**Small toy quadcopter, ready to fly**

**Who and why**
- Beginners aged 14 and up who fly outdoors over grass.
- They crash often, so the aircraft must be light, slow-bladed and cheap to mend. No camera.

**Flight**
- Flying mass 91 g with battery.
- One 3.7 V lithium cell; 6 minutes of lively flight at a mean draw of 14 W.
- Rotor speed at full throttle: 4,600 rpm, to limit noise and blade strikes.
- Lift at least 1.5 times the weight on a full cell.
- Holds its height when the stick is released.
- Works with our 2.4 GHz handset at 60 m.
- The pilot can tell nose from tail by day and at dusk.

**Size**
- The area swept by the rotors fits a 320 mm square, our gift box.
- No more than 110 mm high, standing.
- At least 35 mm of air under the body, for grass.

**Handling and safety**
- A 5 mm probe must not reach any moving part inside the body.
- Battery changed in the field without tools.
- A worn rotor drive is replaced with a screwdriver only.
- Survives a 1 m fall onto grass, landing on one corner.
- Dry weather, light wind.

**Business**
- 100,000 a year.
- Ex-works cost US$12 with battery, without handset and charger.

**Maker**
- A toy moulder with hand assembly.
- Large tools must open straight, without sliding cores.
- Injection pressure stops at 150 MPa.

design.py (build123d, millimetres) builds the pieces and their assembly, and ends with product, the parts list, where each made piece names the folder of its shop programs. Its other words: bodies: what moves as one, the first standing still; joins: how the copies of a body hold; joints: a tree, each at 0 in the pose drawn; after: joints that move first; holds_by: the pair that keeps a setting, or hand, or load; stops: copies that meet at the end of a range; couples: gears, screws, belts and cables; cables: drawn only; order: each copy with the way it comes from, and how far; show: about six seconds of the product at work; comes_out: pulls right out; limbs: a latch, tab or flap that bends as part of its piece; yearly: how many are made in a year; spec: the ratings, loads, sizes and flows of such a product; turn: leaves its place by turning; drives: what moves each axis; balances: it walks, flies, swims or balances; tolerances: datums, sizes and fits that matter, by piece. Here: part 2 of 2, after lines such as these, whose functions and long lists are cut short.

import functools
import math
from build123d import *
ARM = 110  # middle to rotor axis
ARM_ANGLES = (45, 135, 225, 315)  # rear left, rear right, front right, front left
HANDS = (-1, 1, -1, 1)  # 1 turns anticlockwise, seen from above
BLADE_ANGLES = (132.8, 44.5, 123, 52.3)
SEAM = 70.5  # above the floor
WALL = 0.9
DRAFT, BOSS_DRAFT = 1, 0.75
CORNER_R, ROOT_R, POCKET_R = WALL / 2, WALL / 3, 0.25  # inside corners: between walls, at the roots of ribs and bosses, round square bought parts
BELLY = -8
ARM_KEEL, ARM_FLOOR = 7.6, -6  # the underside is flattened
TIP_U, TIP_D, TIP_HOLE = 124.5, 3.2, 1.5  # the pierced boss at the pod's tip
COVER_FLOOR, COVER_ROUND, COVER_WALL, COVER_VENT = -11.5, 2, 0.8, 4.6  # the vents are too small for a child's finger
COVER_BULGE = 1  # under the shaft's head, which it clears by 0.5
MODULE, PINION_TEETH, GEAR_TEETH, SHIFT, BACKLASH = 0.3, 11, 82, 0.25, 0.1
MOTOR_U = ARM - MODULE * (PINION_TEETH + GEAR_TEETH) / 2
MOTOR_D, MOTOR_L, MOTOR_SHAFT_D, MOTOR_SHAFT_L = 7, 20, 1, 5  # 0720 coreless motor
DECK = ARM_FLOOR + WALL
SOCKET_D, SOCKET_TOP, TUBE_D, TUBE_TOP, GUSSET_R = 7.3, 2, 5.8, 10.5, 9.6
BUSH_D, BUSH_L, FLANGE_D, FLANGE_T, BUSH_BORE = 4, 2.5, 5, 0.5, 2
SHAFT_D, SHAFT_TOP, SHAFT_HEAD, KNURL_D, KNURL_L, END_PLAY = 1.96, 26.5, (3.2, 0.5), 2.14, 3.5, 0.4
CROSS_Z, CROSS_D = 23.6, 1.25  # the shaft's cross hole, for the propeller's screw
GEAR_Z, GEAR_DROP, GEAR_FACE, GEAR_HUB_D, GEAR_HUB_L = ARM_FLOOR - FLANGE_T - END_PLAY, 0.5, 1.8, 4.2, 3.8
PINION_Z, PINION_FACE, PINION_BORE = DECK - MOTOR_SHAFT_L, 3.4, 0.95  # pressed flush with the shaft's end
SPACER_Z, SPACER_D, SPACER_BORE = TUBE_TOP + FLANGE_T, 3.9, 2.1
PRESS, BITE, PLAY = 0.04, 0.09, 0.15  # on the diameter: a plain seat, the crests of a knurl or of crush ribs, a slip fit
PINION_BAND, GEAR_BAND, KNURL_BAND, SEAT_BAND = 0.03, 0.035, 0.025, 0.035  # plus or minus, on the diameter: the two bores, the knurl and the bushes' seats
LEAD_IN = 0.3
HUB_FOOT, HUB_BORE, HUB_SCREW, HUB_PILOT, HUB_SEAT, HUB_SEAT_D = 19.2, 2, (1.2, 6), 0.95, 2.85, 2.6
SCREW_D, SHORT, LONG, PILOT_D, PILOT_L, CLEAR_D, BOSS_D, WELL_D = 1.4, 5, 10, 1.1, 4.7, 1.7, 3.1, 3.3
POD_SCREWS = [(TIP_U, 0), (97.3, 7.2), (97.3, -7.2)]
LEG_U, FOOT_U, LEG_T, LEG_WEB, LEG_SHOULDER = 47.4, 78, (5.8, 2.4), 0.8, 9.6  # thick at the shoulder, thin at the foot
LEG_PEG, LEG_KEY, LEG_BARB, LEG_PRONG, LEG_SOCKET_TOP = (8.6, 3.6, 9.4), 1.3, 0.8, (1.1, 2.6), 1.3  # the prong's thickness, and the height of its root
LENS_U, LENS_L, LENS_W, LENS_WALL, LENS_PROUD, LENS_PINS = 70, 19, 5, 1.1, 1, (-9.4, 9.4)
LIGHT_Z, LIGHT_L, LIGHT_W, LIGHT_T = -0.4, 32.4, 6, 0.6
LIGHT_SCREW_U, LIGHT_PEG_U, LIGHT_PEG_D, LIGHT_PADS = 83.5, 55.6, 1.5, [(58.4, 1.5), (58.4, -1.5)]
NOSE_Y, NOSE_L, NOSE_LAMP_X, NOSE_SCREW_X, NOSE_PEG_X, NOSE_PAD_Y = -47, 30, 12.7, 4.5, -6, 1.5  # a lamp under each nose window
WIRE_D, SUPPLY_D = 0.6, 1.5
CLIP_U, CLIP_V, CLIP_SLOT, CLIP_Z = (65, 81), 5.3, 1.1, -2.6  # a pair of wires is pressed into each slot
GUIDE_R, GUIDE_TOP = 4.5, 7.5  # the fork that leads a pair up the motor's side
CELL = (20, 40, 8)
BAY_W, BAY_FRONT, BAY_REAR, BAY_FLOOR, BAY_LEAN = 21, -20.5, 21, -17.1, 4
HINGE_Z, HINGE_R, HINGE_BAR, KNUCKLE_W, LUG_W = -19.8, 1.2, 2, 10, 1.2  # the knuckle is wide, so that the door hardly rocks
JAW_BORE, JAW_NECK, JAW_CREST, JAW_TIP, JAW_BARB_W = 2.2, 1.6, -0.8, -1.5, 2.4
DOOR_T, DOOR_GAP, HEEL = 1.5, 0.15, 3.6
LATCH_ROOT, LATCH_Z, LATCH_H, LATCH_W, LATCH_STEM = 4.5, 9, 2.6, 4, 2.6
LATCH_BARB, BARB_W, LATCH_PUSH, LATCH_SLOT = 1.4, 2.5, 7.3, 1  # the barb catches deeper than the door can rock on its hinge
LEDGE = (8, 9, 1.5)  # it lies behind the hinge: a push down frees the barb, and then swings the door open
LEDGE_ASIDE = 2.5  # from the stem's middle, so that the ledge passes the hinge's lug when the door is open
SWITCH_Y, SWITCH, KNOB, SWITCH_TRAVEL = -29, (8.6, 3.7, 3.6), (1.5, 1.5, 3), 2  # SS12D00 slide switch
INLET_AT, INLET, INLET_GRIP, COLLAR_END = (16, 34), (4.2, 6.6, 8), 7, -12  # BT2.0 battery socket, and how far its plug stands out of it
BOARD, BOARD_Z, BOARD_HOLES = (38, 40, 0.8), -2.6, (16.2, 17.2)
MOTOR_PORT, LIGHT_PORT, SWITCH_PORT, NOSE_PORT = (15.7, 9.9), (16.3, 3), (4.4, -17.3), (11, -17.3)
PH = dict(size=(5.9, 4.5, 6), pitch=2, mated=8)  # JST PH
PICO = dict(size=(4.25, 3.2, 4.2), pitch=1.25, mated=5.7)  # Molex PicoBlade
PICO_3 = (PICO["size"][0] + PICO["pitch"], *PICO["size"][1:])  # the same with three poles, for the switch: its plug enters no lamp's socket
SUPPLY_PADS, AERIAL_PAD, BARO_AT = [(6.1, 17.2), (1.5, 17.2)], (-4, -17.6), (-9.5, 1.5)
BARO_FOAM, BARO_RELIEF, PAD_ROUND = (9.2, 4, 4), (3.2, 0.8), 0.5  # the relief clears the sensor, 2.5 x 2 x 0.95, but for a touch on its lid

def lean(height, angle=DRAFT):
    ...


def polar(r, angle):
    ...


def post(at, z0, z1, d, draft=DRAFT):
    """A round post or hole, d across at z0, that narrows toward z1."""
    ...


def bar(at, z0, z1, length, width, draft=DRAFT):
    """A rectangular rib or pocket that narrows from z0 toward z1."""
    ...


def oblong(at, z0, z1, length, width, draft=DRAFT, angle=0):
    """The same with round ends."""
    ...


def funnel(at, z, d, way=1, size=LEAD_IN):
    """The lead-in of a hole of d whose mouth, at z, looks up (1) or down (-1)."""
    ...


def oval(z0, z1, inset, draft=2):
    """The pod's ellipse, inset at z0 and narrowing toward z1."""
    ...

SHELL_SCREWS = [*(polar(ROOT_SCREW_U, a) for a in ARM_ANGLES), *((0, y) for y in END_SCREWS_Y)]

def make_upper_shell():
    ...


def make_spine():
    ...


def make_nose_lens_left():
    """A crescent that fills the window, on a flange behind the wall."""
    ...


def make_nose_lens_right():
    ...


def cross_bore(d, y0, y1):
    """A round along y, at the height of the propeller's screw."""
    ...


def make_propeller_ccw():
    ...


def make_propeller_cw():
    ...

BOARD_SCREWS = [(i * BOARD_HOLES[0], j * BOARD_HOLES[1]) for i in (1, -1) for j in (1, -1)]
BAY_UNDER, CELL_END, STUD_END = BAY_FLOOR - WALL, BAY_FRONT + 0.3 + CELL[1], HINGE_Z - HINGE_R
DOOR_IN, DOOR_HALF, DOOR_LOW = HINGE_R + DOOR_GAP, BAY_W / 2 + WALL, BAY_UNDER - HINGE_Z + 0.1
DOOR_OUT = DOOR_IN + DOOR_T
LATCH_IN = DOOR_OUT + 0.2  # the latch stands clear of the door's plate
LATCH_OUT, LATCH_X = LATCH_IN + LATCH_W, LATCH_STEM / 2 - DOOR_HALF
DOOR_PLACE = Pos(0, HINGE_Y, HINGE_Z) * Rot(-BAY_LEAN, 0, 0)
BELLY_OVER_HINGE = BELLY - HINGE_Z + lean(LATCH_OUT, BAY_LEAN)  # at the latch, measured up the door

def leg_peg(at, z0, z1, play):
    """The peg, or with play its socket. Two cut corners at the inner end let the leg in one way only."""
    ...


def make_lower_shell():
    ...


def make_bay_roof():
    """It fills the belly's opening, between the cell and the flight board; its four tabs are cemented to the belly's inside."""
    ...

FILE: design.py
def cover_bulge(inset):
    """It closes the gear cover under the shaft's head."""
    with BuildPart() as part:
        add(post((ARM, 0), COVER_FLOOR + COVER_WALL / 2 + inset, COVER_FLOOR - COVER_BULGE + inset, GEAR_HUB_D + 0.7 + 2 * (COVER_WALL - inset)))
        fillet(part.edges().sort_by(Axis.Z)[0], CORNER_R)
    return part.part


@functools.cache
def make_gear_cover():
    flush = lean(ARM_FLOOR, 2)
    with BuildPart() as room:
        add(oval(ARM_FLOOR, COVER_FLOOR + COVER_WALL, flush + COVER_WALL))
        fillet(room.edges().sort_by(Axis.Z)[0], COVER_ROUND - COVER_WALL)
    with BuildPart() as part:
        add(oval(ARM_FLOOR, COVER_FLOOR, flush))
        fillet(part.edges().sort_by(Axis.Z)[0], COVER_ROUND)
        add(room.part, mode=Mode.SUBTRACT)
        add(cover_bulge(0))
        add(cover_bulge(COVER_WALL), mode=Mode.SUBTRACT)
        add([post(at, ARM_FLOOR, COVER_FLOOR + 0.6, CLEAR_D + 1.6, -BOSS_DRAFT) for at in POD_SCREWS])
        add(bar((TIP_U + 1.7, 0), ARM_FLOOR - 0.8, COVER_FLOOR + 0.7, 1.4, 2.4, -BOSS_DRAFT))
        add([post(at, COVER_FLOOR - 1, ARM_FLOOR + 1, CLEAR_D - 0.1, -BOSS_DRAFT) for at in POD_SCREWS], mode=Mode.SUBTRACT)
        with BuildSketch(Plane.XY.offset(COVER_FLOOR - 1)):
            with Locations((ARM, 0)):
                with PolarLocations(7.6, 8, 22.5):
                    Circle(COVER_VENT / 2)
            with Locations((MOTOR_U, 0)):
                SlotOverall(7, 3, rotation=90)
        extrude(amount=WALL + 2, mode=Mode.SUBTRACT)
    return part.part


DOOR_OPEN = math.degrees(math.atan2(HEEL, -DOOR_IN) + math.asin((BAY_UNDER - HINGE_Z) / math.hypot(DOOR_IN, HEEL))) - BAY_LEAN  # the heel meets the sill
BARB_CREST = LATCH_OUT - 0.6


def door_knuckle():
    """A fork that snaps on the hinge bar, and the heel that stops the door."""
    bore, jaw, top = JAW_BORE / 2, JAW_BORE / 2 + WALL, DOOR_LOW + 0.5
    with BuildPart() as part:
        with BuildSketch(Plane.YZ):
            Polygon((JAW_TIP, -jaw), (DOOR_IN, -jaw), (DOOR_IN, -HEEL), (DOOR_OUT, -HEEL), (DOOR_OUT, top), (DOOR_IN, top), (DOOR_IN, jaw), (JAW_TIP, jaw), align=None)
            with Locations((JAW_TIP, 0)):
                SlotCenterToCenter(-2 * JAW_TIP, JAW_BORE, mode=Mode.SUBTRACT)
        extrude(amount=KNUCKLE_W / 2, both=True)
        add(Rot(90, 0, 0) * bar((0, 0), -DOOR_OUT, -JAW_TIP, KNUCKLE_W, 3 * HEEL), mode=Mode.INTERSECT)
        Box(JAW_BARB_W, 2 * DOOR_OUT, JAW_BORE, mode=Mode.SUBTRACT)  # the mould reaches the barbs through this window
        with BuildSketch(Plane.YZ):
            Polygon((JAW_TIP, bore), (JAW_CREST, JAW_NECK / 2), (-0.2, bore), align=None)
            mirror(about=Plane.XZ)
        extrude(amount=JAW_BARB_W / 2, both=True)
    return part.part


def barb_wedge(z, y_end):
    """The barb's plan, from z upward; it narrows outward, so that the mould's halves shut on a slope."""
    return Rot(-90, 0, 0) * bar((LATCH_X, -z - 15), LATCH_IN, y_end, BARB_W, 30, 3)


def latch_barb():
    top, crest = LATCH_Z + LATCH_H, BELLY_OVER_HINGE + LATCH_BARB
    with BuildPart() as part:
        with BuildSketch(Plane.YZ.offset(LATCH_X)):
            Polygon((LATCH_IN, top - 0.2), (LATCH_OUT, top - 0.2), (LATCH_OUT, crest), (BARB_CREST, crest), (LATCH_IN, top), align=None)
        extrude(amount=BARB_W, both=True)
        add(barb_wedge(LATCH_Z, LATCH_OUT), mode=Mode.INTERSECT)
    return part.part


@functools.cache
def make_battery_door():
    """Upright, with its hinge on the x axis. The latch is a beam along its top edge; a stem brings its thumb ledge down clear of the belly."""
    top, stem = LATCH_Z + LATCH_H, LATCH_STEM - DOOR_HALF
    root = [(LATCH_ROOT, DOOR_LOW), (LATCH_ROOT + LATCH_STEM, DOOR_LOW), (LATCH_ROOT + LATCH_STEM, top)]
    with BuildPart() as part:
        with BuildSketch(Plane.XZ.offset(-DOOR_OUT)):
            Polygon((stem + 1.3, DOOR_LOW), (DOOR_HALF, DOOR_LOW), (DOOR_HALF, top), (LATCH_ROOT, top), (LATCH_ROOT, LATCH_Z - LATCH_SLOT), (stem + 1.3, LATCH_Z - LATCH_SLOT), align=None)
            with Locations((-0.8, 5.2)):
                with GridLocations(2.5, 0, 4, 1):
                    SlotOverall(2.6, 1.2, rotation=90, mode=Mode.SUBTRACT)
        extrude(amount=DOOR_T)
        with BuildSketch(Plane.XZ.offset(-LATCH_IN)):
            Polygon(*root, (LATCH_ROOT, top), align=None)
        extrude(amount=LATCH_IN - DOOR_OUT)
        with BuildSketch(Plane.XZ.offset(-LATCH_IN)):  # post, beam and stem
            Polygon(*root, (-DOOR_HALF, top), (-DOOR_HALF, -LEDGE[2] / 2), (stem, -LEDGE[2] / 2), (stem, LATCH_Z), (LATCH_ROOT, LATCH_Z), align=None)
        extrude(amount=-LATCH_W, taper=BOSS_DRAFT)
        add(Pos(0, LATCH_IN) * Rot(-90, 0, 0) * oblong((LATCH_X - LEDGE_ASIDE, LEDGE[2] / 2), 0, LEDGE[1], LEDGE[0], LEDGE[2]))
        add([latch_barb(), door_knuckle()])
    return part.part


@functools.cache
def make_leg():
    """Lying flat: x outward along the arm, y up, the shoulder at y = 0. A prong on the peg snaps over the socket's rim."""
    high, spread, foot, half = SEAM + ARM_FLOOR, FOOT_U - LEG_U, 1.8, LEG_SHOULDER / 2
    (wide, thick, long), (prong, prong_root), rim = LEG_PEG, LEG_PRONG, LEG_SOCKET_TOP - ARM_FLOOR
    with BuildPart() as part:
        with BuildSketch() as side:
            with BuildLine():
                Line((-half, 0), (half, 0))
                ThreePointArc((half, 0), (20.3, -30), (spread + foot, foot - high))
                ThreePointArc((spread + foot, foot - high), (spread, -high), (spread - foot, foot - high))
                ThreePointArc((spread - foot, foot - high), (14.6, -31), (-half, 0))
            make_face()
        extrude(amount=LEG_T[0], both=True)
        with BuildSketch(Plane.YZ):
            Polygon((0, -LEG_T[0] / 2), (0, LEG_T[0] / 2), (-high - 1, LEG_T[1] / 2), (-high - 1, -LEG_T[1] / 2), align=None)
        extrude(amount=2 * spread, both=True, mode=Mode.INTERSECT)
        for way in (1, -1):
            with BuildSketch(Plane.XY.offset(way * LEG_WEB / 2)):
                add(side.sketch_local)
                offset(amount=-WALL, kind=Kind.INTERSECTION)
                with Locations((0, 0)):  # the shoulder stays solid under the peg
                    Rectangle(2 * LEG_SHOULDER, 4, mode=Mode.SUBTRACT)
            extrude(amount=LEG_T[0], dir=(0, 0, way), mode=Mode.SUBTRACT)
        add(Rot(-90, 0, 0) * Pos(0, 0, -ARM_FLOOR) * leg_peg(0, ARM_FLOOR, ARM_FLOOR + long, 0))
        chamfer(part.edges().group_by(Axis.Y)[-1], 0.4)
        with BuildSketch():
            x, y = wide / 2, rim + 0.1
            Polygon((x - 0.6, y - lean(0.6, 15)), (x + LEG_BARB, y + lean(LEG_BARB, 15)), (x + LEG_BARB, y + 0.5), (x - 0.6, long - 0.1), align=None)
        extrude(amount=thick / 2 - 0.5, both=True)
        with BuildSketch():
            with Locations((x - prong - 0.55, long)):
                SlotOverall(2 * (long - prong_root), 1.1, rotation=90)
        extrude(amount=thick, both=True, mode=Mode.SUBTRACT)
    return part.part


@functools.cache
def make_arm_lens():
    """A trough that hangs in the arm's window; the light board over its two pins, and the upper shell's posts over that, keep it in."""
    with BuildPart() as part:
        add(oblong((0, 0), DECK, ARM_FLOOR - LENS_PROUD, LENS_L, LENS_W, 2))
        fillet(part.edges().group_by(Axis.Z)[0], 0.8)
        add(oblong((0, 0), DECK, DECK + LENS_WALL, LENS_L + 2, LENS_W + 1.6, 2))
        add([post((u, 0), DECK + LENS_WALL, LIGHT_Z - 0.15, 1.4, 1) for u in LENS_PINS])
        add(oblong((0, 0), DECK + LENS_WALL, ARM_FLOOR - LENS_PROUD + LENS_WALL, LENS_L - 2 * LENS_WALL, LENS_W - 2 * LENS_WALL, 2), mode=Mode.SUBTRACT)
    return part.part


# ======== Rotor drive

def spur_outline(teeth, shift):
    """Involute teeth of 20 degrees, the first on +x."""
    pitch, alpha = MODULE * teeth / 2, math.radians(20)
    base, tip, root = pitch * math.cos(alpha), pitch + MODULE * (0.9 + shift), pitch - MODULE * (1.25 - shift)
    involute = lambda a: math.tan(a) - a
    thick = MODULE * (math.pi / 2 + 2 * shift * math.tan(alpha)) - BACKLASH / 2
    half = lambda r: math.degrees(thick / (2 * pitch) + involute(alpha) - involute(math.acos(min(base / r, 1))))
    start, edges = max(root, base), []
    for k in range(teeth):
        at = lambda r, way, k=k: polar(r, 360 * k / teeth + way * half(r))
        for way in (-1, 1):
            edges.append(Edge.make_three_point_arc(at(start, way), at((start + tip) / 2, way), at(tip, way)))
        edges.append(Edge.make_line(at(tip, -1), at(tip, 1)))
        gap = at(start, 1), polar(root, 360 * (k + 0.5) / teeth), at(start, -1, k + 1)
        edges.append(Edge.make_three_point_arc(*gap) if root < base else Edge.make_line(gap[0], gap[2]))
    return Face(Wire(edges))


@functools.cache
def make_main_gear():
    """z = 0 is the hub's face, which bears on the lower bush."""
    rim = MODULE * (GEAR_TEETH / 2 - 1.25 - SHIFT) - 0.9
    with BuildPart() as part:
        with BuildSketch(Plane.XY.offset(-GEAR_DROP - GEAR_FACE)):
            add(spur_outline(GEAR_TEETH, -SHIFT))
        extrude(amount=GEAR_FACE)
        add([post((0, 0), -GEAR_DROP, -GEAR_DROP - (GEAR_FACE - 0.8) / 2, 2 * rim, 5), post((0, 0), -GEAR_DROP - GEAR_FACE, -GEAR_DROP - (GEAR_FACE + 0.8) / 2, 2 * rim, 5)], mode=Mode.SUBTRACT)
        with BuildSketch(Plane.XZ):  # the teeth are chamfered at the end that slides into mesh
            Polygon((rim + 0.9, -GEAR_DROP), (rim + 1.8, -GEAR_DROP), (rim + 1.8, -GEAR_DROP - 0.4), align=None)
        revolve(axis=Axis.Z, mode=Mode.SUBTRACT)
        add(post((0, 0), 0, -GEAR_HUB_L, GEAR_HUB_D, 0))
        with BuildSketch(Plane.XY.offset(-GEAR_HUB_L)):
            with PolarLocations(7.1, 6):
                Circle(2.95)
            Circle((KNURL_D - BITE) / 2)
        extrude(amount=GEAR_HUB_L, mode=Mode.SUBTRACT)
        add(funnel((0, 0), -GEAR_HUB_L, KNURL_D - BITE, -1), mode=Mode.SUBTRACT)
    return part.part


@functools.cache
def make_pinion():
    with BuildPart() as part:
        with BuildSketch():
            add(spur_outline(PINION_TEETH, SHIFT))
            Circle(PINION_BORE / 2, mode=Mode.SUBTRACT)
        extrude(amount=PINION_FACE)
        add(funnel((0, 0), PINION_FACE, PINION_BORE, size=0.15), mode=Mode.SUBTRACT)
    return part.part


SHAFT_SEAT = GEAR_Z - GEAR_HUB_L


def shaft_profile(journal_d):
    """Radius and height, from the axis round to the axis: head, knurl and journal. The knurl is plain at its crests"""
    r, knurl, head, low = journal_d / 2, KNURL_D / 2, SHAFT_HEAD[0] / 2, SHAFT_SEAT - SHAFT_HEAD[1]
    return [(0, low), (head, low), (head, SHAFT_SEAT), (knurl, SHAFT_SEAT), (knurl, SHAFT_SEAT + KNURL_L - 0.2), (r, SHAFT_SEAT + KNURL_L),
            (r, SHAFT_TOP - LEAD_IN), (SHAFT_D / 2 - LEAD_IN, SHAFT_TOP), (0, SHAFT_TOP)]


@functools.cache
def make_rotor_shaft():
    """The gear is pressed down to its head. With the propeller's screw out, both slide out below as one spare."""
    with BuildPart() as part:
        with BuildSketch(Plane.XZ):
            Polygon(*shaft_profile(SHAFT_D), align=None)
        revolve(axis=Axis.Z)
        add(cross_bore(CROSS_D, -SHAFT_D, SHAFT_D), mode=Mode.SUBTRACT)
    return part.part


@functools.cache
def make_shaft_spacer():
    """A loose sleeve between the upper bush and the propeller's hub, alike at both ends."""
    half = (HUB_FOOT - SPACER_Z) / 2
    with BuildPart() as part:
        add(post((0, 0), 0, half, SPACER_D, BOSS_DRAFT))
        add([post((0, 0), 0, half, SPACER_BORE, -0.5), funnel((0, 0), half, SPACER_BORE)], mode=Mode.SUBTRACT)
        mirror(about=Plane.XY)
    return part.part


# ======== Boards and pads

MOTOR_PORTS = [tuple(map(math.copysign, MOTOR_PORT, polar(1, a))) for a in ARM_ANGLES]
LIGHT_PORTS = [tuple(map(math.copysign, LIGHT_PORT, polar(1, a))) for a in ARM_ANGLES]
BOARD_TOP, BOARD_ROUND, LIGHT_ROUND = BOARD_Z + BOARD[2], 2.5, 1.5


@functools.cache
def make_flight_board():
    with BuildPart() as part:
        with BuildSketch():
            RectangleRounded(*BOARD[:2], BOARD_ROUND)
            with Locations(*BOARD_SCREWS):
                Circle(CLEAR_D / 2, mode=Mode.SUBTRACT)
        extrude(amount=BOARD[2])
    return part.part


def lamp_board(length, screw, peg):
    with BuildPart() as part:
        with BuildSketch():
            RectangleRounded(length, LIGHT_W, LIGHT_ROUND)
            for x, d in ((screw, CLEAR_D), (peg, LIGHT_PEG_D)):
                with Locations((x, 0)):
                    Circle(d / 2, mode=Mode.SUBTRACT)
        extrude(amount=LIGHT_T)
    return part.part


@functools.cache
def make_light_board():
    return lamp_board(LIGHT_L, LIGHT_SCREW_U - LENS_U, LIGHT_PEG_U - LENS_U)


def make_nose_light_board():
    return lamp_board(NOSE_L, NOSE_SCREW_X, NOSE_PEG_X)


def foam_outline():
    """The corners of the barometer's foam, seen from the side."""
    a, high, b, relief = BARO_FOAM[0] / 2, BARO_FOAM[1], BARO_RELIEF[0] / 2, BARO_RELIEF[1]
    return [(-a, 0), (-b - 0.5, 0), (-b, relief), (b, relief), (b + 0.5, 0), (a, 0), (a, high), (-a, high)]


def make_barometer_foam():
    """A bridge of open-cell foam, lying on its side. Only its two feet are taped; the sensor's vent breathes through the bare span."""
    with BuildPart() as part:
        with BuildSketch() as outline:
            Polygon(*foam_outline(), align=None)
            fillet(outline.vertices(), PAD_ROUND)
        extrude(amount=BARO_FOAM[2])
    return part.part


# ======== Bought parts

@functools.cache
def make_screw(d, length):
    r, head, high = d / 2, 0.95 * d, 0.83 * d
    with BuildPart() as part:
        with BuildSketch(Plane.XZ):
            Polygon((0, -length), (0.1 * d, -length), (r, 0.8 * d - length), (r, 0), (head, 0), (head, 0.48 * d), (0.68 * d, high), (0, high), align=None)
        revolve(axis=Axis.Z)
        add([Rot(0, 0, a) * bar((0, 0), high + 0.05, 0.36 * d, 1.15 * d, 0.32 * d, 8) for a in (0, 90)], mode=Mode.SUBTRACT)
    return part.part


@functools.cache
def make_bush():
    """z = 0 is the flange's underside."""
    bore, seat, low = BUSH_BORE / 2, BUSH_D / 2, FLANGE_T - BUSH_L
    with BuildPart() as part:
        with BuildSketch(Plane.XZ):
            Polygon((bore, low + 0.2), (bore + 0.2, low), (seat - 0.3, low), (seat, low + 0.3), (seat, 0), (FLANGE_D / 2, 0), (FLANGE_D / 2, FLANGE_T),
                    (bore + 0.2, FLANGE_T), (bore, FLANGE_T - 0.2), align=None)
        revolve(axis=Axis.Z)
    return part.part


@functools.cache
def make_motor_can():
    """Can, end cap and central magnet. z = 0 is the front face; the shaft points down."""
    r, bore = MOTOR_D / 2, MOTOR_SHAFT_D / 2 + 0.03
    with BuildPart() as part:
        with BuildSketch(Plane.XZ):
            Polygon((bore, -0.6), (1.2, -0.6), (1.2, 0), (r - 0.3, 0), (r, 0.3), (r, MOTOR_L), (0, MOTOR_L), (0, MOTOR_L - 2), (r - 0.4, MOTOR_L - 2), (r - 0.4, 0.6),
                    (r - 1.1, 0.6), (r - 1.1, MOTOR_L - 5), (bore, MOTOR_L - 5), align=None)
        revolve(axis=Axis.Z)
    return part.part


@functools.cache
def make_motor_rotor():
    """Shaft, commutator and the self-supporting winding."""
    r, shaft = MOTOR_D / 2, MOTOR_SHAFT_D / 2
    with BuildPart() as part:
        with BuildSketch(Plane.XZ):
            Polygon((0, -MOTOR_SHAFT_L), (shaft - 0.1, -MOTOR_SHAFT_L), (shaft, 0.1 - MOTOR_SHAFT_L), (shaft, MOTOR_L - 4.9), (r - 0.95, MOTOR_L - 4.9), (r - 0.95, 1.5), (r - 0.55, 1.5),
                    (r - 0.55, MOTOR_L - 3.9), (0.8, MOTOR_L - 3.9), (0.8, MOTOR_L - 2.1), (0, MOTOR_L - 2.1), align=None)
        revolve(axis=Axis.Z)
    return part.part


def make_battery():
    with BuildPart() as part:
        Box(*CELL, align=(Align.CENTER, Align.CENTER, Align.MIN))
        fillet(part.edges().filter_by(Axis.Y), 2)
        chamfer(part.faces().sort_by(Axis.Y)[0].edges(), 1)
    return part.part


def socket(size, wall=0.5, floor=1.5):
    """A shrouded socket with a keyway, mouth up."""
    with BuildPart() as part:
        Box(*size, align=(Align.CENTER, Align.CENTER, Align.MIN))
        add([bar((0, 0), floor, size[2], size[0] - 2 * wall, size[1] - 2 * wall, 0), bar((0, size[1] / 2), floor + 1, size[2], 1.2, 4 * wall, 0)], mode=Mode.SUBTRACT)
    return part.part


def plug(size, mated, wall=0.5, floor=1.5):
    """Its plug, with the key, in the same place."""
    with BuildPart() as part:
        add([bar((0, 0), floor, mated, size[0] - 2 * wall + 0.02, size[1] - 2 * wall + 0.02, 0), bar((0, size[1] / 2 - wall), floor + 1.2, mated, 1, 0.6, 0),
             bar((0, 0), mated - 1, mated, size[0] - 0.1, size[1] - 0.1, 0)])
    return part.part


INLET_SIZE, INLET_MATED = (INLET[1], INLET[0], INLET[2]), INLET[2] + INLET_GRIP


def make_switch_case():
    """z = 0 is the face from which the knob stands down."""
    with BuildPart() as part:
        Box(*SWITCH, align=(Align.CENTER, Align.CENTER, Align.MIN))
        add([bar((0, 0), 0, 0.4, KNOB[0] + SWITCH_TRAVEL, KNOB[1] + 0.1, 0), bar((0, 0), 0.4, 2, 4.2 + SWITCH_TRAVEL, 2.6, 0)], mode=Mode.SUBTRACT)
        add([bar((x, 0), SWITCH[2], SWITCH[2] + 2, 0.6, 0.4, 0) for x in (-2.5, 0, 2.5)])
    return part.part


def make_switch_slider():
    with BuildPart() as part:
        add([bar((0, 0), 0.45, -KNOB[2], *KNOB[:2], 0), bar((0, 0), 0.45, 1.95, 4, 2.5, 0)])
    return part.part


def make_aerial():
    """A quarter wave of insulated wire that stands on the board and lies forward under the canopy."""
    with BuildPart() as part:
        with BuildLine(Plane.YZ):
            FilletPolyline((0, 0), (0, 9), (-23, 9), radius=3)
        with BuildSketch():
            Circle(0.4)
        sweep()
    return part.part


# ======== Assembly

FRAME = Pos(0, 0, SEAM)
ARMS = [FRAME * Rot(0, 0, a) for a in ARM_ANGLES]
ROTORS = [FRAME * Pos(*polar(ARM, a)) * Rot(0, 0, b) for a, b in zip(ARM_ANGLES, BLADE_ANGLES)]
OVER = Rot(180, 0, 0)
DOOR = FRAME * DOOR_PLACE
MOTOR_PLUGS = [FRAME * Pos(x, y, BOARD_TOP) * Rot(0, 0, math.copysign(90, x)) for x, y in MOTOR_PORTS]
SMALL_PLUGS = [*(FRAME * Pos(x, y, BOARD_TOP) * Rot(0, 0, math.copysign(90, x)) for x, y in LIGHT_PORTS), FRAME * Pos(*NOSE_PORT, BOARD_TOP)]
SWITCH_PLUG = FRAME * Pos(*SWITCH_PORT, BOARD_TOP)
INLET_TOP = COLLAR_END + WALL + INLET[2]
INLET_PLACE = FRAME * Pos(*INLET_AT, INLET_TOP) * Rot(0, 0, 90) * OVER

if __name__ == "__main__":
    motor_socket, motor_plug = socket(PH["size"]), plug(PH["size"], PH["mated"])
    small_socket, small_plug = socket(PICO["size"], 0.4, 1), plug(PICO["size"], PICO["mated"], 0.4, 1)
    assembly = Compound(children=[
        FRAME * make_lower_shell(),  # Lower shell-1
        FRAME * make_upper_shell(),  # Upper shell-1
        FRAME * make_spine(),  # Spine-1
        FRAME * make_nose_lens_left(),  # Nose lens left-1
        FRAME * make_nose_lens_right(),  # Nose lens right-1
        *[place * make_gear_cover() for place in ARMS],  # Gear cover
        *[place * Pos(ARM, 0, TUBE_TOP) * make_bush() for place in ARMS],  # Bush
        *[place * Pos(ARM, 0, ARM_FLOOR) * OVER * make_bush() for place in ARMS],  # Bush
        *[place * make_rotor_shaft() for place in ROTORS],  # Rotor shaft
        *[place * Pos(ARM, 0, GEAR_Z) * make_main_gear() for place in ARMS],  # Main gear
        *[place * Pos(0, 0, (SPACER_Z + HUB_FOOT) / 2) * make_shaft_spacer() for place in ROTORS],  # Shaft spacer
        ROTORS[0] * make_propeller_cw(),  # Grey propeller CW-1
        ROTORS[1] * make_propeller_ccw(),  # Grey propeller CCW-1
        ROTORS[2] * make_propeller_cw(),  # Green propeller CW-1
        ROTORS[3] * make_propeller_ccw(),  # Green propeller CCW-1
        *[place * Pos(MOTOR_U, 0, DECK) * make_motor_can() for place in ARMS[0::2]],  # CW motor can
        *[place * Pos(MOTOR_U, 0, DECK) * make_motor_rotor() for place in ARMS[0::2]],  # CW motor rotor
        *[place * Pos(MOTOR_U, 0, DECK) * make_motor_can() for place in ARMS[1::2]],  # CCW motor can
        *[place * Pos(MOTOR_U, 0, DECK) * make_motor_rotor() for place in ARMS[1::2]],  # CCW motor rotor
        *[place * Pos(MOTOR_U, 0, PINION_Z) * Rot(0, 0, 180) * make_pinion() for place in ARMS],  # Pinion
        *[place * Pos(LENS_U, 0) * make_arm_lens() for place in ARMS[:2]],  # Red arm lens
        *[place * Pos(LENS_U, 0) * make_arm_lens() for place in ARMS[2:]],  # Green arm lens
        *[place * Pos(LENS_U, 0, LIGHT_Z + LIGHT_T) * OVER * make_light_board() for place in ARMS],  # Light board
        FRAME * Pos(0, NOSE_Y, LIGHT_Z) * make_nose_light_board(),  # Nose light board-1
        *[place * Pos(LEG_U, 0, ARM_FLOOR) * Rot(90, 0, 0) * make_leg() for place in ARMS],  # Leg
        FRAME * Pos(0, 0, BOARD_Z) * make_flight_board(),  # Flight board-1
        FRAME * Pos(*BARO_AT, BOARD_TOP) * Rot(90, 0, 0) * Pos(0, 0, -BARO_FOAM[2] / 2) * make_barometer_foam(),  # Barometer foam-1
        FRAME * make_bay_roof(),  # Bay roof-1
        FRAME * Pos(*AERIAL_PAD, BOARD_TOP) * make_aerial(),  # Aerial-1
        *[place * motor_socket for place in MOTOR_PLUGS],  # Motor socket
        *[place * motor_plug for place in MOTOR_PLUGS],  # Motor plug
        *[place * small_socket for place in SMALL_PLUGS],  # Small socket
        *[place * small_plug for place in SMALL_PLUGS],  # Small plug
        SWITCH_PLUG * socket(PICO_3, 0.4, 1),  # Switch socket-1
        SWITCH_PLUG * plug(PICO_3, PICO["mated"], 0.4, 1),  # Switch plug-1
        INLET_PLACE * socket(INLET_SIZE, 0.6, 3),  # Battery socket-1
        INLET_PLACE * plug(INLET_SIZE, INLET_MATED, 0.6, 3),  # Battery plug-1
        FRAME * Pos(0, SWITCH_Y, BELLY + WALL) * make_switch_case(),  # Power switch case-1
        FRAME * Pos(-SWITCH_TRAVEL / 2, SWITCH_Y, BELLY + WALL) * make_switch_slider(),  # Power switch slider-1
        FRAME * Pos(0, CELL_END - CELL[1] / 2, BAY_FLOOR) * make_battery(),  # Battery-1
        DOOR * make_battery_door(),  # Battery door-1
        *[place * Pos(0, hand * HUB_SEAT, CROSS_Z) * Rot(-90 * hand, 0, 0) * make_screw(*HUB_SCREW) for place, hand in zip(ROTORS, HANDS)],  # Propeller screw
        *[place * Pos(LIGHT_SCREW_U, 0, LIGHT_Z + LIGHT_T) * make_screw(SCREW_D, SHORT) for place in ARMS],  # Short screw
        *[FRAME * Pos(NOSE_SCREW_X, NOSE_Y, LIGHT_Z + LIGHT_T) * make_screw(SCREW_D, SHORT)],  # Short screw
        *[FRAME * Pos(*at, BOARD_TOP) * make_screw(SCREW_D, SHORT) for at in BOARD_SCREWS],  # Short screw
        *[FRAME * Pos(*at, -WALL) * OVER * make_screw(SCREW_D, SHORT) for at in SHELL_SCREWS],  # Short screw
        *[place * Pos(*at, COVER_FLOOR) * OVER * make_screw(SCREW_D, LONG) for place in ARMS for at in POD_SCREWS],  # Long screw
    ])


# ======== Product

def copies(name, first, last=None):
    return [f"{name}-{k}" for k in (range(first, last + 1) if last else range(1, first + 1))]


def spot(place, *point):
    return [round(v, 3) for v in (place * Pos(*point)).position]


def lead(d, colour, *legs):
    """A wire through legs: a place, then (point, direction) pairs as seen from that place."""
    through = [["frame", spot(place, *p), spot(Location((0, 0, 0), place.orientation), *way)] for place, *points in legs for p, way in points]
    return {"d": d, "finish": f"{colour} plastic", "through": through}


UP, DOWN, OUT = (0, 0, 1), (0, 0, -1), (1, 0, 0)
CORNERS = ["rear left", "rear right", "front right", "front left"]
PROPELLERS = ["Grey propeller CW-1", "Grey propeller CCW-1", "Green propeller CW-1", "Green propeller CCW-1"]
# A motor is named for its sense as seen from its shaft, which points down; a propeller as seen from above.
MOTORS = [(f"{hand} motor can-{k}", f"{hand} motor rotor-{k}") for k in (1, 2) for hand in ("CW", "CCW")]
LENSES = copies("Red arm lens", 2) + copies("Green arm lens", 2)


def arm_leads(k):
    """Two wires to the light board, on the waist's side of the leg's socket, and two to the motor, through the clips on its other side."""
    place, side, out = ARMS[k], 1 if k % 2 == 0 else -1, []
    sx, sy = (math.copysign(1, v) for v in MOTOR_PORTS[k])
    tie, tail = LEG_U + LEG_PEG[0] / 2 + WALL, DECK + MOTOR_L
    for pole, colour in zip((1, -1), ("red", "blue") if HANDS[k] < 0 else ("white", "black")):
        x, y = MOTOR_PORTS[k][0], MOTOR_PORTS[k][1] - sx * pole * PH["pitch"] / 2
        apart = -pole * (CLIP_SLOT - WIRE_D) / 2
        lane, end = side * CLIP_V + apart, -1.5 * pole
        out.append(lead(WIRE_D, colour, (FRAME, ((x, y, BOARD_TOP + PH["mated"]), UP), ((x + 1.2 * sx, y + 3.4 * sy, 9.6), (0.35 * sx, sy, 0))),
                        (place, ((32, lane - 1.5 * side, 3), (1, 0.3 * side, -0.8)), *(((u, lane, CLIP_Z), OUT) for u in (tie - 6, tie, *CLIP_U)),
                         ((87.2, 3.4 * side + apart, CLIP_Z), (1, -side, 0)), ((MOTOR_U - 5.9, apart, 0.6), (0.3, 0, 1)), ((MOTOR_U - GUIDE_R + 0.2, apart, GUIDE_TOP - 1), UP),
                         ((MOTOR_U - 4, end, tail), UP), ((MOTOR_U - 2, end, tail + 2), OUT), ((MOTOR_U, end, tail), DOWN))))
    for pole, colour in ((1, "red"), (-1, "black")):
        u, v = LIGHT_PADS[pole < 0]
        x, y = LIGHT_PORTS[k][0], LIGHT_PORTS[k][1] - sx * pole * PICO["pitch"] / 2
        lane = -side * CLIP_V - pole * (CLIP_SLOT - WIRE_D) / 2
        out.append(lead(WIRE_D, colour, (FRAME, ((x, y, BOARD_TOP + PICO["mated"]), UP), ((x + 2.4 * sx, y + 1.2 * sy, 6.6), (sx, 0.6 * sy, 0))),
                        (place, ((27, lane - side * 3.5, 2.5), (1, 0.3 * side, -0.6)), ((40, lane, CLIP_Z + 1), OUT), ((tie, lane, CLIP_Z + 1), OUT),
                         ((u - 2.6, lane, 0.8), UP), ((u - 1.3, (v + lane) / 2, 3.1), (2.6, v - lane, 0)), ((u, v, LIGHT_Z + LIGHT_T), DOWN))))
    return out

def body_leads():
    """From the cell to its plug, from the socket to the board, and from the board to the switch and the nose lamps."""
    out, plug_end = [], INLET_TOP - INLET_MATED
    for (x, y), pole, colour in zip(SUPPLY_PADS, (1, -1), ("red", "black")):
        a, b = INLET_AT[0], INLET_AT[1] - 0.8 * pole
        out.append(lead(SUPPLY_D, colour, (FRAME, ((x, y, BOARD_TOP), UP), (((x + a) / 2, (y + b) / 2, 7.5 - pole), (a - x, b - y, 0)), ((a, b, INLET_TOP), DOWN))))
        z, r = BAY_FLOOR + CELL[2] / 2 - 0.8 * pole, 7 - 0.8 * pole
        out.append(lead(SUPPLY_D, colour, (FRAME, ((CELL[0] / 2, CELL_END - 2, z), OUT), ((a + 0.5, b - 1.9 * r - 1, plug_end - 2), (0, 0.5, -1)),
                                           ((a, b - r, plug_end - r), (0, 1, 0)), ((a, b, plug_end), UP))))
        out[-1]["through"][0][0] = "cell"
    for pole, pin in ((1, 2.5), (0, 0)):
        x, y = SWITCH_PORT[0] + pole * PICO["pitch"], SWITCH_PORT[1]
        out.append(lead(WIRE_D, "yellow", (FRAME, ((x, y, BOARD_TOP + PICO["mated"]), UP), (((x + pin) / 2, (y + SWITCH_Y) / 2, 8), (pin - x, SWITCH_Y - y, 0)),
                                           ((pin, SWITCH_Y, BELLY + WALL + SWITCH[2] + 2), DOWN))))
    for pole, colour in ((1, "red"), (-1, "black")):
        x, y, pad = NOSE_PORT[0] - pole * PICO["pitch"] / 2, NOSE_PORT[1], NOSE_Y + pole * NOSE_PAD_Y
        out.append(lead(WIRE_D, colour, (FRAME, ((x, y, BOARD_TOP + PICO["mated"]), UP), ((x - 0.5, y - 4, 7.5), (-0.15, -1, 0)), ((x - 4, -40, 4.5), (-0.4, -1, 0)),
                                         ((2.4, pad + 1, 3.6), (-1, -0.5, 0)), ((0, pad, LIGHT_Z + LIGHT_T), DOWN))))
    return out


def made(folder, material, finish):
    return {"folder": folder, "material": material, "finish": finish}


def bought(name, material, finish, grams):
    return {"bought": name, "material": material, "finish": finish, "grams": grams}


def put(names, way, travel):
    return {"put": names, "from": list(way), "travel": travel}


def held(band, *points):
    """The round face at each point, held to plus or minus band."""
    return {"features": [{"at": [round(v, 3) for v in at], "size": [-band, band]} for at in points]}


BLACK, GREEN, GREY = "#1c1c1e plastic", "#3fe812 plastic", "#767678 plastic"
MOTOR_NAME = "coreless brushed DC motor 7 x 20 mm, 3.7 V, 1.3 A, 36000 rpm, {}, with leads"
ROTOR_RPM = 4600

product = {
    "name": "Toy quadcopter",
    "yearly": 100000,
    "balances": True,
    "pieces": {
        "Lower shell": made("lower_shell", "ABS", BLACK),
        "Upper shell": made("upper_shell", "ABS", BLACK),
        "Spine": made("spine", "ABS", "#14dc14 plastic"),
        "Nose lens left": made("nose_lens_left", "PC", "#e8e8e8 plastic"),
        "Nose lens right": made("nose_lens_right", "PC", "#e8e8e8 plastic"),
        "Gear cover": made("gear_cover", "PP", BLACK),
        "Rotor shaft": made("rotor_shaft", "bolt steel 23MnB4", "steel"),
        "Main gear": made("main_gear", "acetal (POM)", "white plastic"),
        "Pinion": made("pinion", "PA6", "#ece6d4 plastic"),
        "Shaft spacer": made("shaft_spacer", "acetal (POM)", BLACK),
        "Grey propeller CW": made("propeller_cw", "PP", GREY),
        "Grey propeller CCW": made("propeller_ccw", "PP", GREY),
        "Green propeller CW": made("propeller_cw", "PP", GREEN),
        "Green propeller CCW": made("propeller_ccw", "PP", GREEN),
        "Red arm lens": made("arm_lens", "PC", "clear red"),
        "Green arm lens": made("arm_lens", "PC", "clear green"),
        "Leg": made("leg", "PP", BLACK),
        "Battery door": made("battery_door", "PP", BLACK),
        "Bay roof": made("bay_roof", "ABS", BLACK),
        "Flight board": made("flight_board", "FR4", "green"),
        "Light board": made("light_board", "FR4", "white"),
        "Nose light board": made("nose_light_board", "FR4", "white"),
        "Barometer foam": made("barometer_foam", "foam", "dark grey foam"),
        **{f"{hand} motor can": bought(MOTOR_NAME.format(hand), "steel", "nickel", 2.8) for hand in ("CW", "CCW")},
        **{f"{hand} motor rotor": bought(MOTOR_NAME.format(hand), "steel", "copper", 0.6) for hand in ("CW", "CCW")},
        "Battery": bought("lithium-polymer pouch cell 802040, 3.7 V 380 mAh 25C, 1.4 Wh, with protection board", "aluminium", "silver", 10),
        "Battery socket": bought("BT2.0 keyed two-pole socket, 9 A, 15 A peak, with 22 AWG leads", "PA6", "white plastic", 0.3),
        "Battery plug": bought("BT2.0 keyed two-pole plug, 9 A, 15 A peak", "PA6", "white plastic", 0.25),
        "Motor socket": bought("JST B2B-PH-K two-pole socket, 2 A", "PA6", "white plastic", 0.12),
        "Motor plug": bought("JST PHR-2 two-pole plug, 2 A", "PA6", "white plastic", 0.1),
        "Small socket": bought("Molex PicoBlade 53047-0210 two-pole socket, 1 A", "PA6", "#ece6d4 plastic", 0.05),
        "Small plug": bought("Molex PicoBlade 51021-0200 two-pole plug, 1 A", "PA6", "#ece6d4 plastic", 0.04),
        "Switch socket": bought("Molex PicoBlade 53047-0310 three-pole socket, 1 A", "PA6", "#ece6d4 plastic", 0.07),
        "Switch plug": bought("Molex PicoBlade 51021-0300 three-pole plug, 1 A", "PA6", "#ece6d4 plastic", 0.05),
        "Power switch case": bought("slide switch SS12D00, 0.5 A, with detent", "steel", "steel", 0.2),
        "Power switch slider": bought("slide switch SS12D00, 0.5 A, with detent", "PA6", "black plastic", 0.03),
        "Aerial": bought("aerial wire for 2.4 GHz, 0.8 x 31 mm, insulated", "copper", "white plastic", 0.04),
        "Bush": bought("oiled sintered bronze flanged bush 2 x 4 x 2.5 mm", "sintered bronze", "bronze", 0.17),
        "Propeller screw": {"bought": "TAPPING {}x{}".format(*HUB_SCREW), "finish": "blackened steel"},
        "Short screw": {"bought": f"TAPPING {SCREW_D}x{SHORT}", "finish": "blackened steel"},
        "Long screw": {"bought": f"TAPPING {SCREW_D}x{LONG}", "finish": "blackened steel"},
    },
    # The two press fits that carry the drive's torque, and the seats of the bushes, stay tight at both limits.
    "tolerances": {
        "Pinion": held(PINION_BAND, (0, 0, PINION_FACE / 2)),
        "Main gear": held(GEAR_BAND, (0, 0, -GEAR_HUB_L / 2)),
        "Rotor shaft": held(KNURL_BAND, (KNURL_D / 2, 0, SHAFT_SEAT + KNURL_L / 2)),
        "Lower shell": held(SEAT_BAND, *((*polar(ARM + (BUSH_D - PRESS) / 2, a), z) for a in ARM_ANGLES for z in (TUBE_TOP - BUSH_L / 2, ARM_FLOOR + BUSH_L / 2))),
    },
    "bodies": {
        "frame": ["Lower shell-1"],
        **{f"{c} rotor": [f"Rotor shaft-{k}", f"Main gear-{k}", f"Shaft spacer-{k}", PROPELLERS[k - 1], f"Propeller screw-{k}"] for k, c in enumerate(CORNERS, 1)},
        **{f"{c} motor": [MOTORS[k - 1][1], f"Pinion-{k}"] for k, c in enumerate(CORNERS, 1)},
        "door": ["Battery door-1"],
        "cell": ["Battery-1"],
        "slider": ["Power switch slider-1"],
    },
    "joins": [
        # The bushes' flanges are also shut in between the gear's hub and the spacer.
        *([bush, "Lower shell-1", "press"] for bush in copies("Bush", 8)),
        *([f"Main gear-{k}", f"Rotor shaft-{k}", "press"] for k in range(1, 5)),
        *([f"Pinion-{k}", rotor, "press"] for k, (_, rotor) in enumerate(MOTORS, 1)),
        # A motor is gripped by the four straight ribs in its socket.
        *([can, "Lower shell-1", "press"] for can, _ in MOTORS),
        *([name, "Lower shell-1", "snap"] for name in [*copies("Leg", 4), "Battery door-1"]),
        *([name, "Upper shell-1", "glue"] for name in ("Spine-1", "Nose lens left-1", "Nose lens right-1")),
        ["Bay roof-1", "Lower shell-1", "glue"],
        ["Barometer foam-1", "Flight board-1", "glue"],
        *([name, "Flight board-1", "solder"] for name in [*copies("Motor socket", 4), *copies("Small socket", 5), "Switch socket-1", "Aerial-1"]),
        *([f"{kind} plug-{k + 1}", f"{kind} socket-{k + 1}", "press"] for kind, count in (("Motor", 4), ("Small", 5), ("Switch", 1), ("Battery", 1)) for k in range(count)),
    ],
    "joints": [
        *({"name": f"{c} rotor", "type": "hinge", "on": "frame", "moves": f"{c} rotor", "at": spot(place, ARM, 0, 2), "axis": [0, 0, hand]} for c, place, hand in zip(CORNERS, ARMS, HANDS)),
        *({"name": f"{c} motor", "type": "hinge", "on": "frame", "moves": f"{c} motor", "at": spot(place, MOTOR_U, 0, 0), "axis": [0, 0, hand]} for c, place, hand in zip(CORNERS, ARMS, HANDS)),
        {"name": "door", "type": "hinge", "on": "frame", "moves": "door", "at": spot(DOOR, 0, 0, 0), "axis": [-1, 0, 0], "range": [0, round(DOOR_OPEN)],
         "after": {"latch": LATCH_PUSH}, "holds_by": ["Battery door-1", "Lower shell-1"]},
        # The cell is unplugged, and drawn out by its sides.
        {"name": "cell", "type": "slide", "on": "frame", "moves": "cell", "at": spot(FRAME, 0, 0, BAY_FLOOR + CELL[2] / 2), "axis": [0, 1, 0], "range": [0, 2 * CELL[1]],
         "after": {"latch": LATCH_PUSH, "door": round(DOOR_OPEN)}, "comes_out": True},
        {"name": "power", "type": "slide", "on": "frame", "moves": "slider", "at": spot(FRAME, 0, SWITCH_Y, BELLY + 2), "axis": [1, 0, 0], "range": [0, SWITCH_TRAVEL],
         "holds_by": ["Power switch slider-1", "Power switch case-1"]},
    ],
    "limbs": [{"name": "latch", "of": "Battery door-1", "box": [[-DOOR_HALF - LEDGE[0], LATCH_IN - 0.1, -HEEL], [LATCH_ROOT - 0.1, LATCH_IN + LEDGE[1] + 1, LATCH_Z + 5]],
               "at": spot(DOOR, LATCH_ROOT, LATCH_IN + LATCH_W / 2, LATCH_Z + LATCH_H / 2), "axis": spot(Rot(-BAY_LEAN, 0, 0), 0, -1, 0), "range": [0, LATCH_PUSH]}],
    "stops": [{"joint": "door", "at": round(DOOR_OPEN), "between": ["Battery door-1", "Lower shell-1"]},
              *({"joint": "power", "at": at, "between": ["Power switch slider-1", "Power switch case-1"]} for at in (0, SWITCH_TRAVEL))],
    "couples": [{"follows": f"{c} motor", "drive": f"{c} rotor", "ratio": -GEAR_TEETH / PINION_TEETH, "between": [f"Pinion-{k}", f"Main gear-{k}"]} for k, c in enumerate(CORNERS, 1)],
    # A propeller takes 3 mN m at 3500 rpm in a hover. At full throttle, with 0.10 ohm in cell, plug and shunt and 1.11 ohm in each motor's circuit,
    #   it takes 5 mN m at 4600 rpm and lifts 43 g on a full cell (4.2 V); at 3.7 V it reaches 4200 rpm and 36 g.
    # 0.75 mN m at the motor (1.05 at peak), times 7.45, less a tenth in the mesh
    "drives": [{"joint": f"{c} rotor", "by": list(motor), "rated": 0.005, "peak": 0.007, "speed": 6 * ROTOR_RPM, "brake": False} for c, motor in zip(CORNERS, MOTORS)],
    # Rails: VBAT, 3.7 V from the cell (9.5 A) by the belly socket (9 A): 2.6 A in a hover, 3.8 A over a lively flight, 5.3 A at full throttle, 7.4 A at peak.
    #   VSW, the same behind the power switch (yellow pair, on poles 2 and 3 of the three-pole J9), 0.15 A; +3V0 from regulator U5 on VSW, 40 mA.
    # Motors: VBAT, switched low side by Q1 to Q4 (5 A), one pair each from J1 to J4 (2 A): 1.3 A at full throttle, 1.8 A at peak torque, to which the controller ramps them.
    # Stall cut-off: the controller reads the cell's current at shunt R22, through amplifier U6. A blocked rotor would draw 3.5 A; at 1 A more than the four throttles ask
    #   it stops all motors within 0.1 s, in which a winding warms by 6 K. The cell's protection board cuts a short.
    # Lights: VSW, switched low side by Q5 (18 mA a board), one pair each from J5 to J8 to the arms and from J12 to the nose.
    # Gyro U2 and barometer U3 are on the controller's I2C bus, radio U4 on its SPI bus. The handset stops the motors;
    #   with the switch off, as it is drawn, pull-downs hold their gates low. There are no brakes or encoders.
    "cables": [*(wire for k in range(4) for wire in arm_leads(k)), *body_leads()],
    "order": [
        {"put": ["Lower shell-1"]},
        put(copies("Bush", 4), UP, 10), put(copies("Bush", 5, 8), DOWN, 10),
        *(step for k, motor in enumerate(MOTORS, 1) for step in ({"group": f"motor {k}", "steps": [{"put": list(motor)}, put([f"Pinion-{k}"], DOWN, 10)]}, put([f"@motor {k}"], UP, 35))),
        put(LENSES, UP, 20), put([*copies("Light board", 4), "Nose light board-1"], UP, 20), put(copies("Short screw", 5), UP, 20),
        put(["Power switch case-1", "Power switch slider-1"], UP, 20), put(["Battery socket-1"], UP, 25), put(["Bay roof-1"], UP, 20),
        {"group": "board", "steps": [{"put": ["Flight board-1"]}, put([*copies("Motor socket", 4), *copies("Small socket", 5), "Switch socket-1", "Aerial-1"], UP, 10), put(["Barometer foam-1"], UP, 10)]},
        put(["@board"], UP, 35), put(copies("Short screw", 6, 9), UP, 20), put([*copies("Motor plug", 4), *copies("Small plug", 5), "Switch plug-1"], UP, 15),
        {"group": "top", "steps": [{"put": ["Upper shell-1"]}, put(["Spine-1"], UP, 20), put(["Nose lens left-1", "Nose lens right-1"], DOWN, 20)]},
        put(["@top"], UP, 35), put(copies("Short screw", 10, 15), DOWN, 25),
        # A spindle slides in without force, and is turned into mesh in sight, before its cover goes on.
        *(step for k in range(1, 5) for step in ({"group": f"spindle {k}", "steps": [{"put": [f"Rotor shaft-{k}"]}, put([f"Main gear-{k}"], UP, 45)]}, put([f"@spindle {k}"], DOWN, 45))),
        put(copies("Shaft spacer", 4), UP, 25), put(PROPELLERS, UP, 15),
        *(put([f"Propeller screw-{k}"], polar(hand, angle + 90) + (0,), 10) for k, (angle, hand) in enumerate(zip(BLADE_ANGLES, HANDS), 1)),
        put(copies("Gear cover", 4), DOWN, 15), put(copies("Long screw", 12), DOWN, 20),
        put(["Battery-1"], (0, 1, 0), 80),
        {"put": ["Battery door-1"], "turn": {"at": spot(DOOR, 0, 0, 0), "axis": [-1, 0, 0], "angle": 90}, "from": [0, 0, -1], "travel": 15},
        put(["Battery plug-1"], DOWN, 15), put(copies("Leg", 4), DOWN, 15),
    ],
    "show": [{"move": {"power": SWITCH_TRAVEL}, "seconds": 0.3}, {"light": True, "seconds": 0.4},
             {"move": {f"{c} rotor": 360 for c in CORNERS}, "seconds": 1.5},
             {"move": {f"{c} rotor": 2520 for c in CORNERS}, "seconds": 4, "steady": True}],
    "spec": {"grams": 91, "size": [None, None, 100], "volts": 3.7, "watts": 14, "run_hours": 0.1, "use": "toy, outdoor", "rpm": ROTOR_RPM},
}
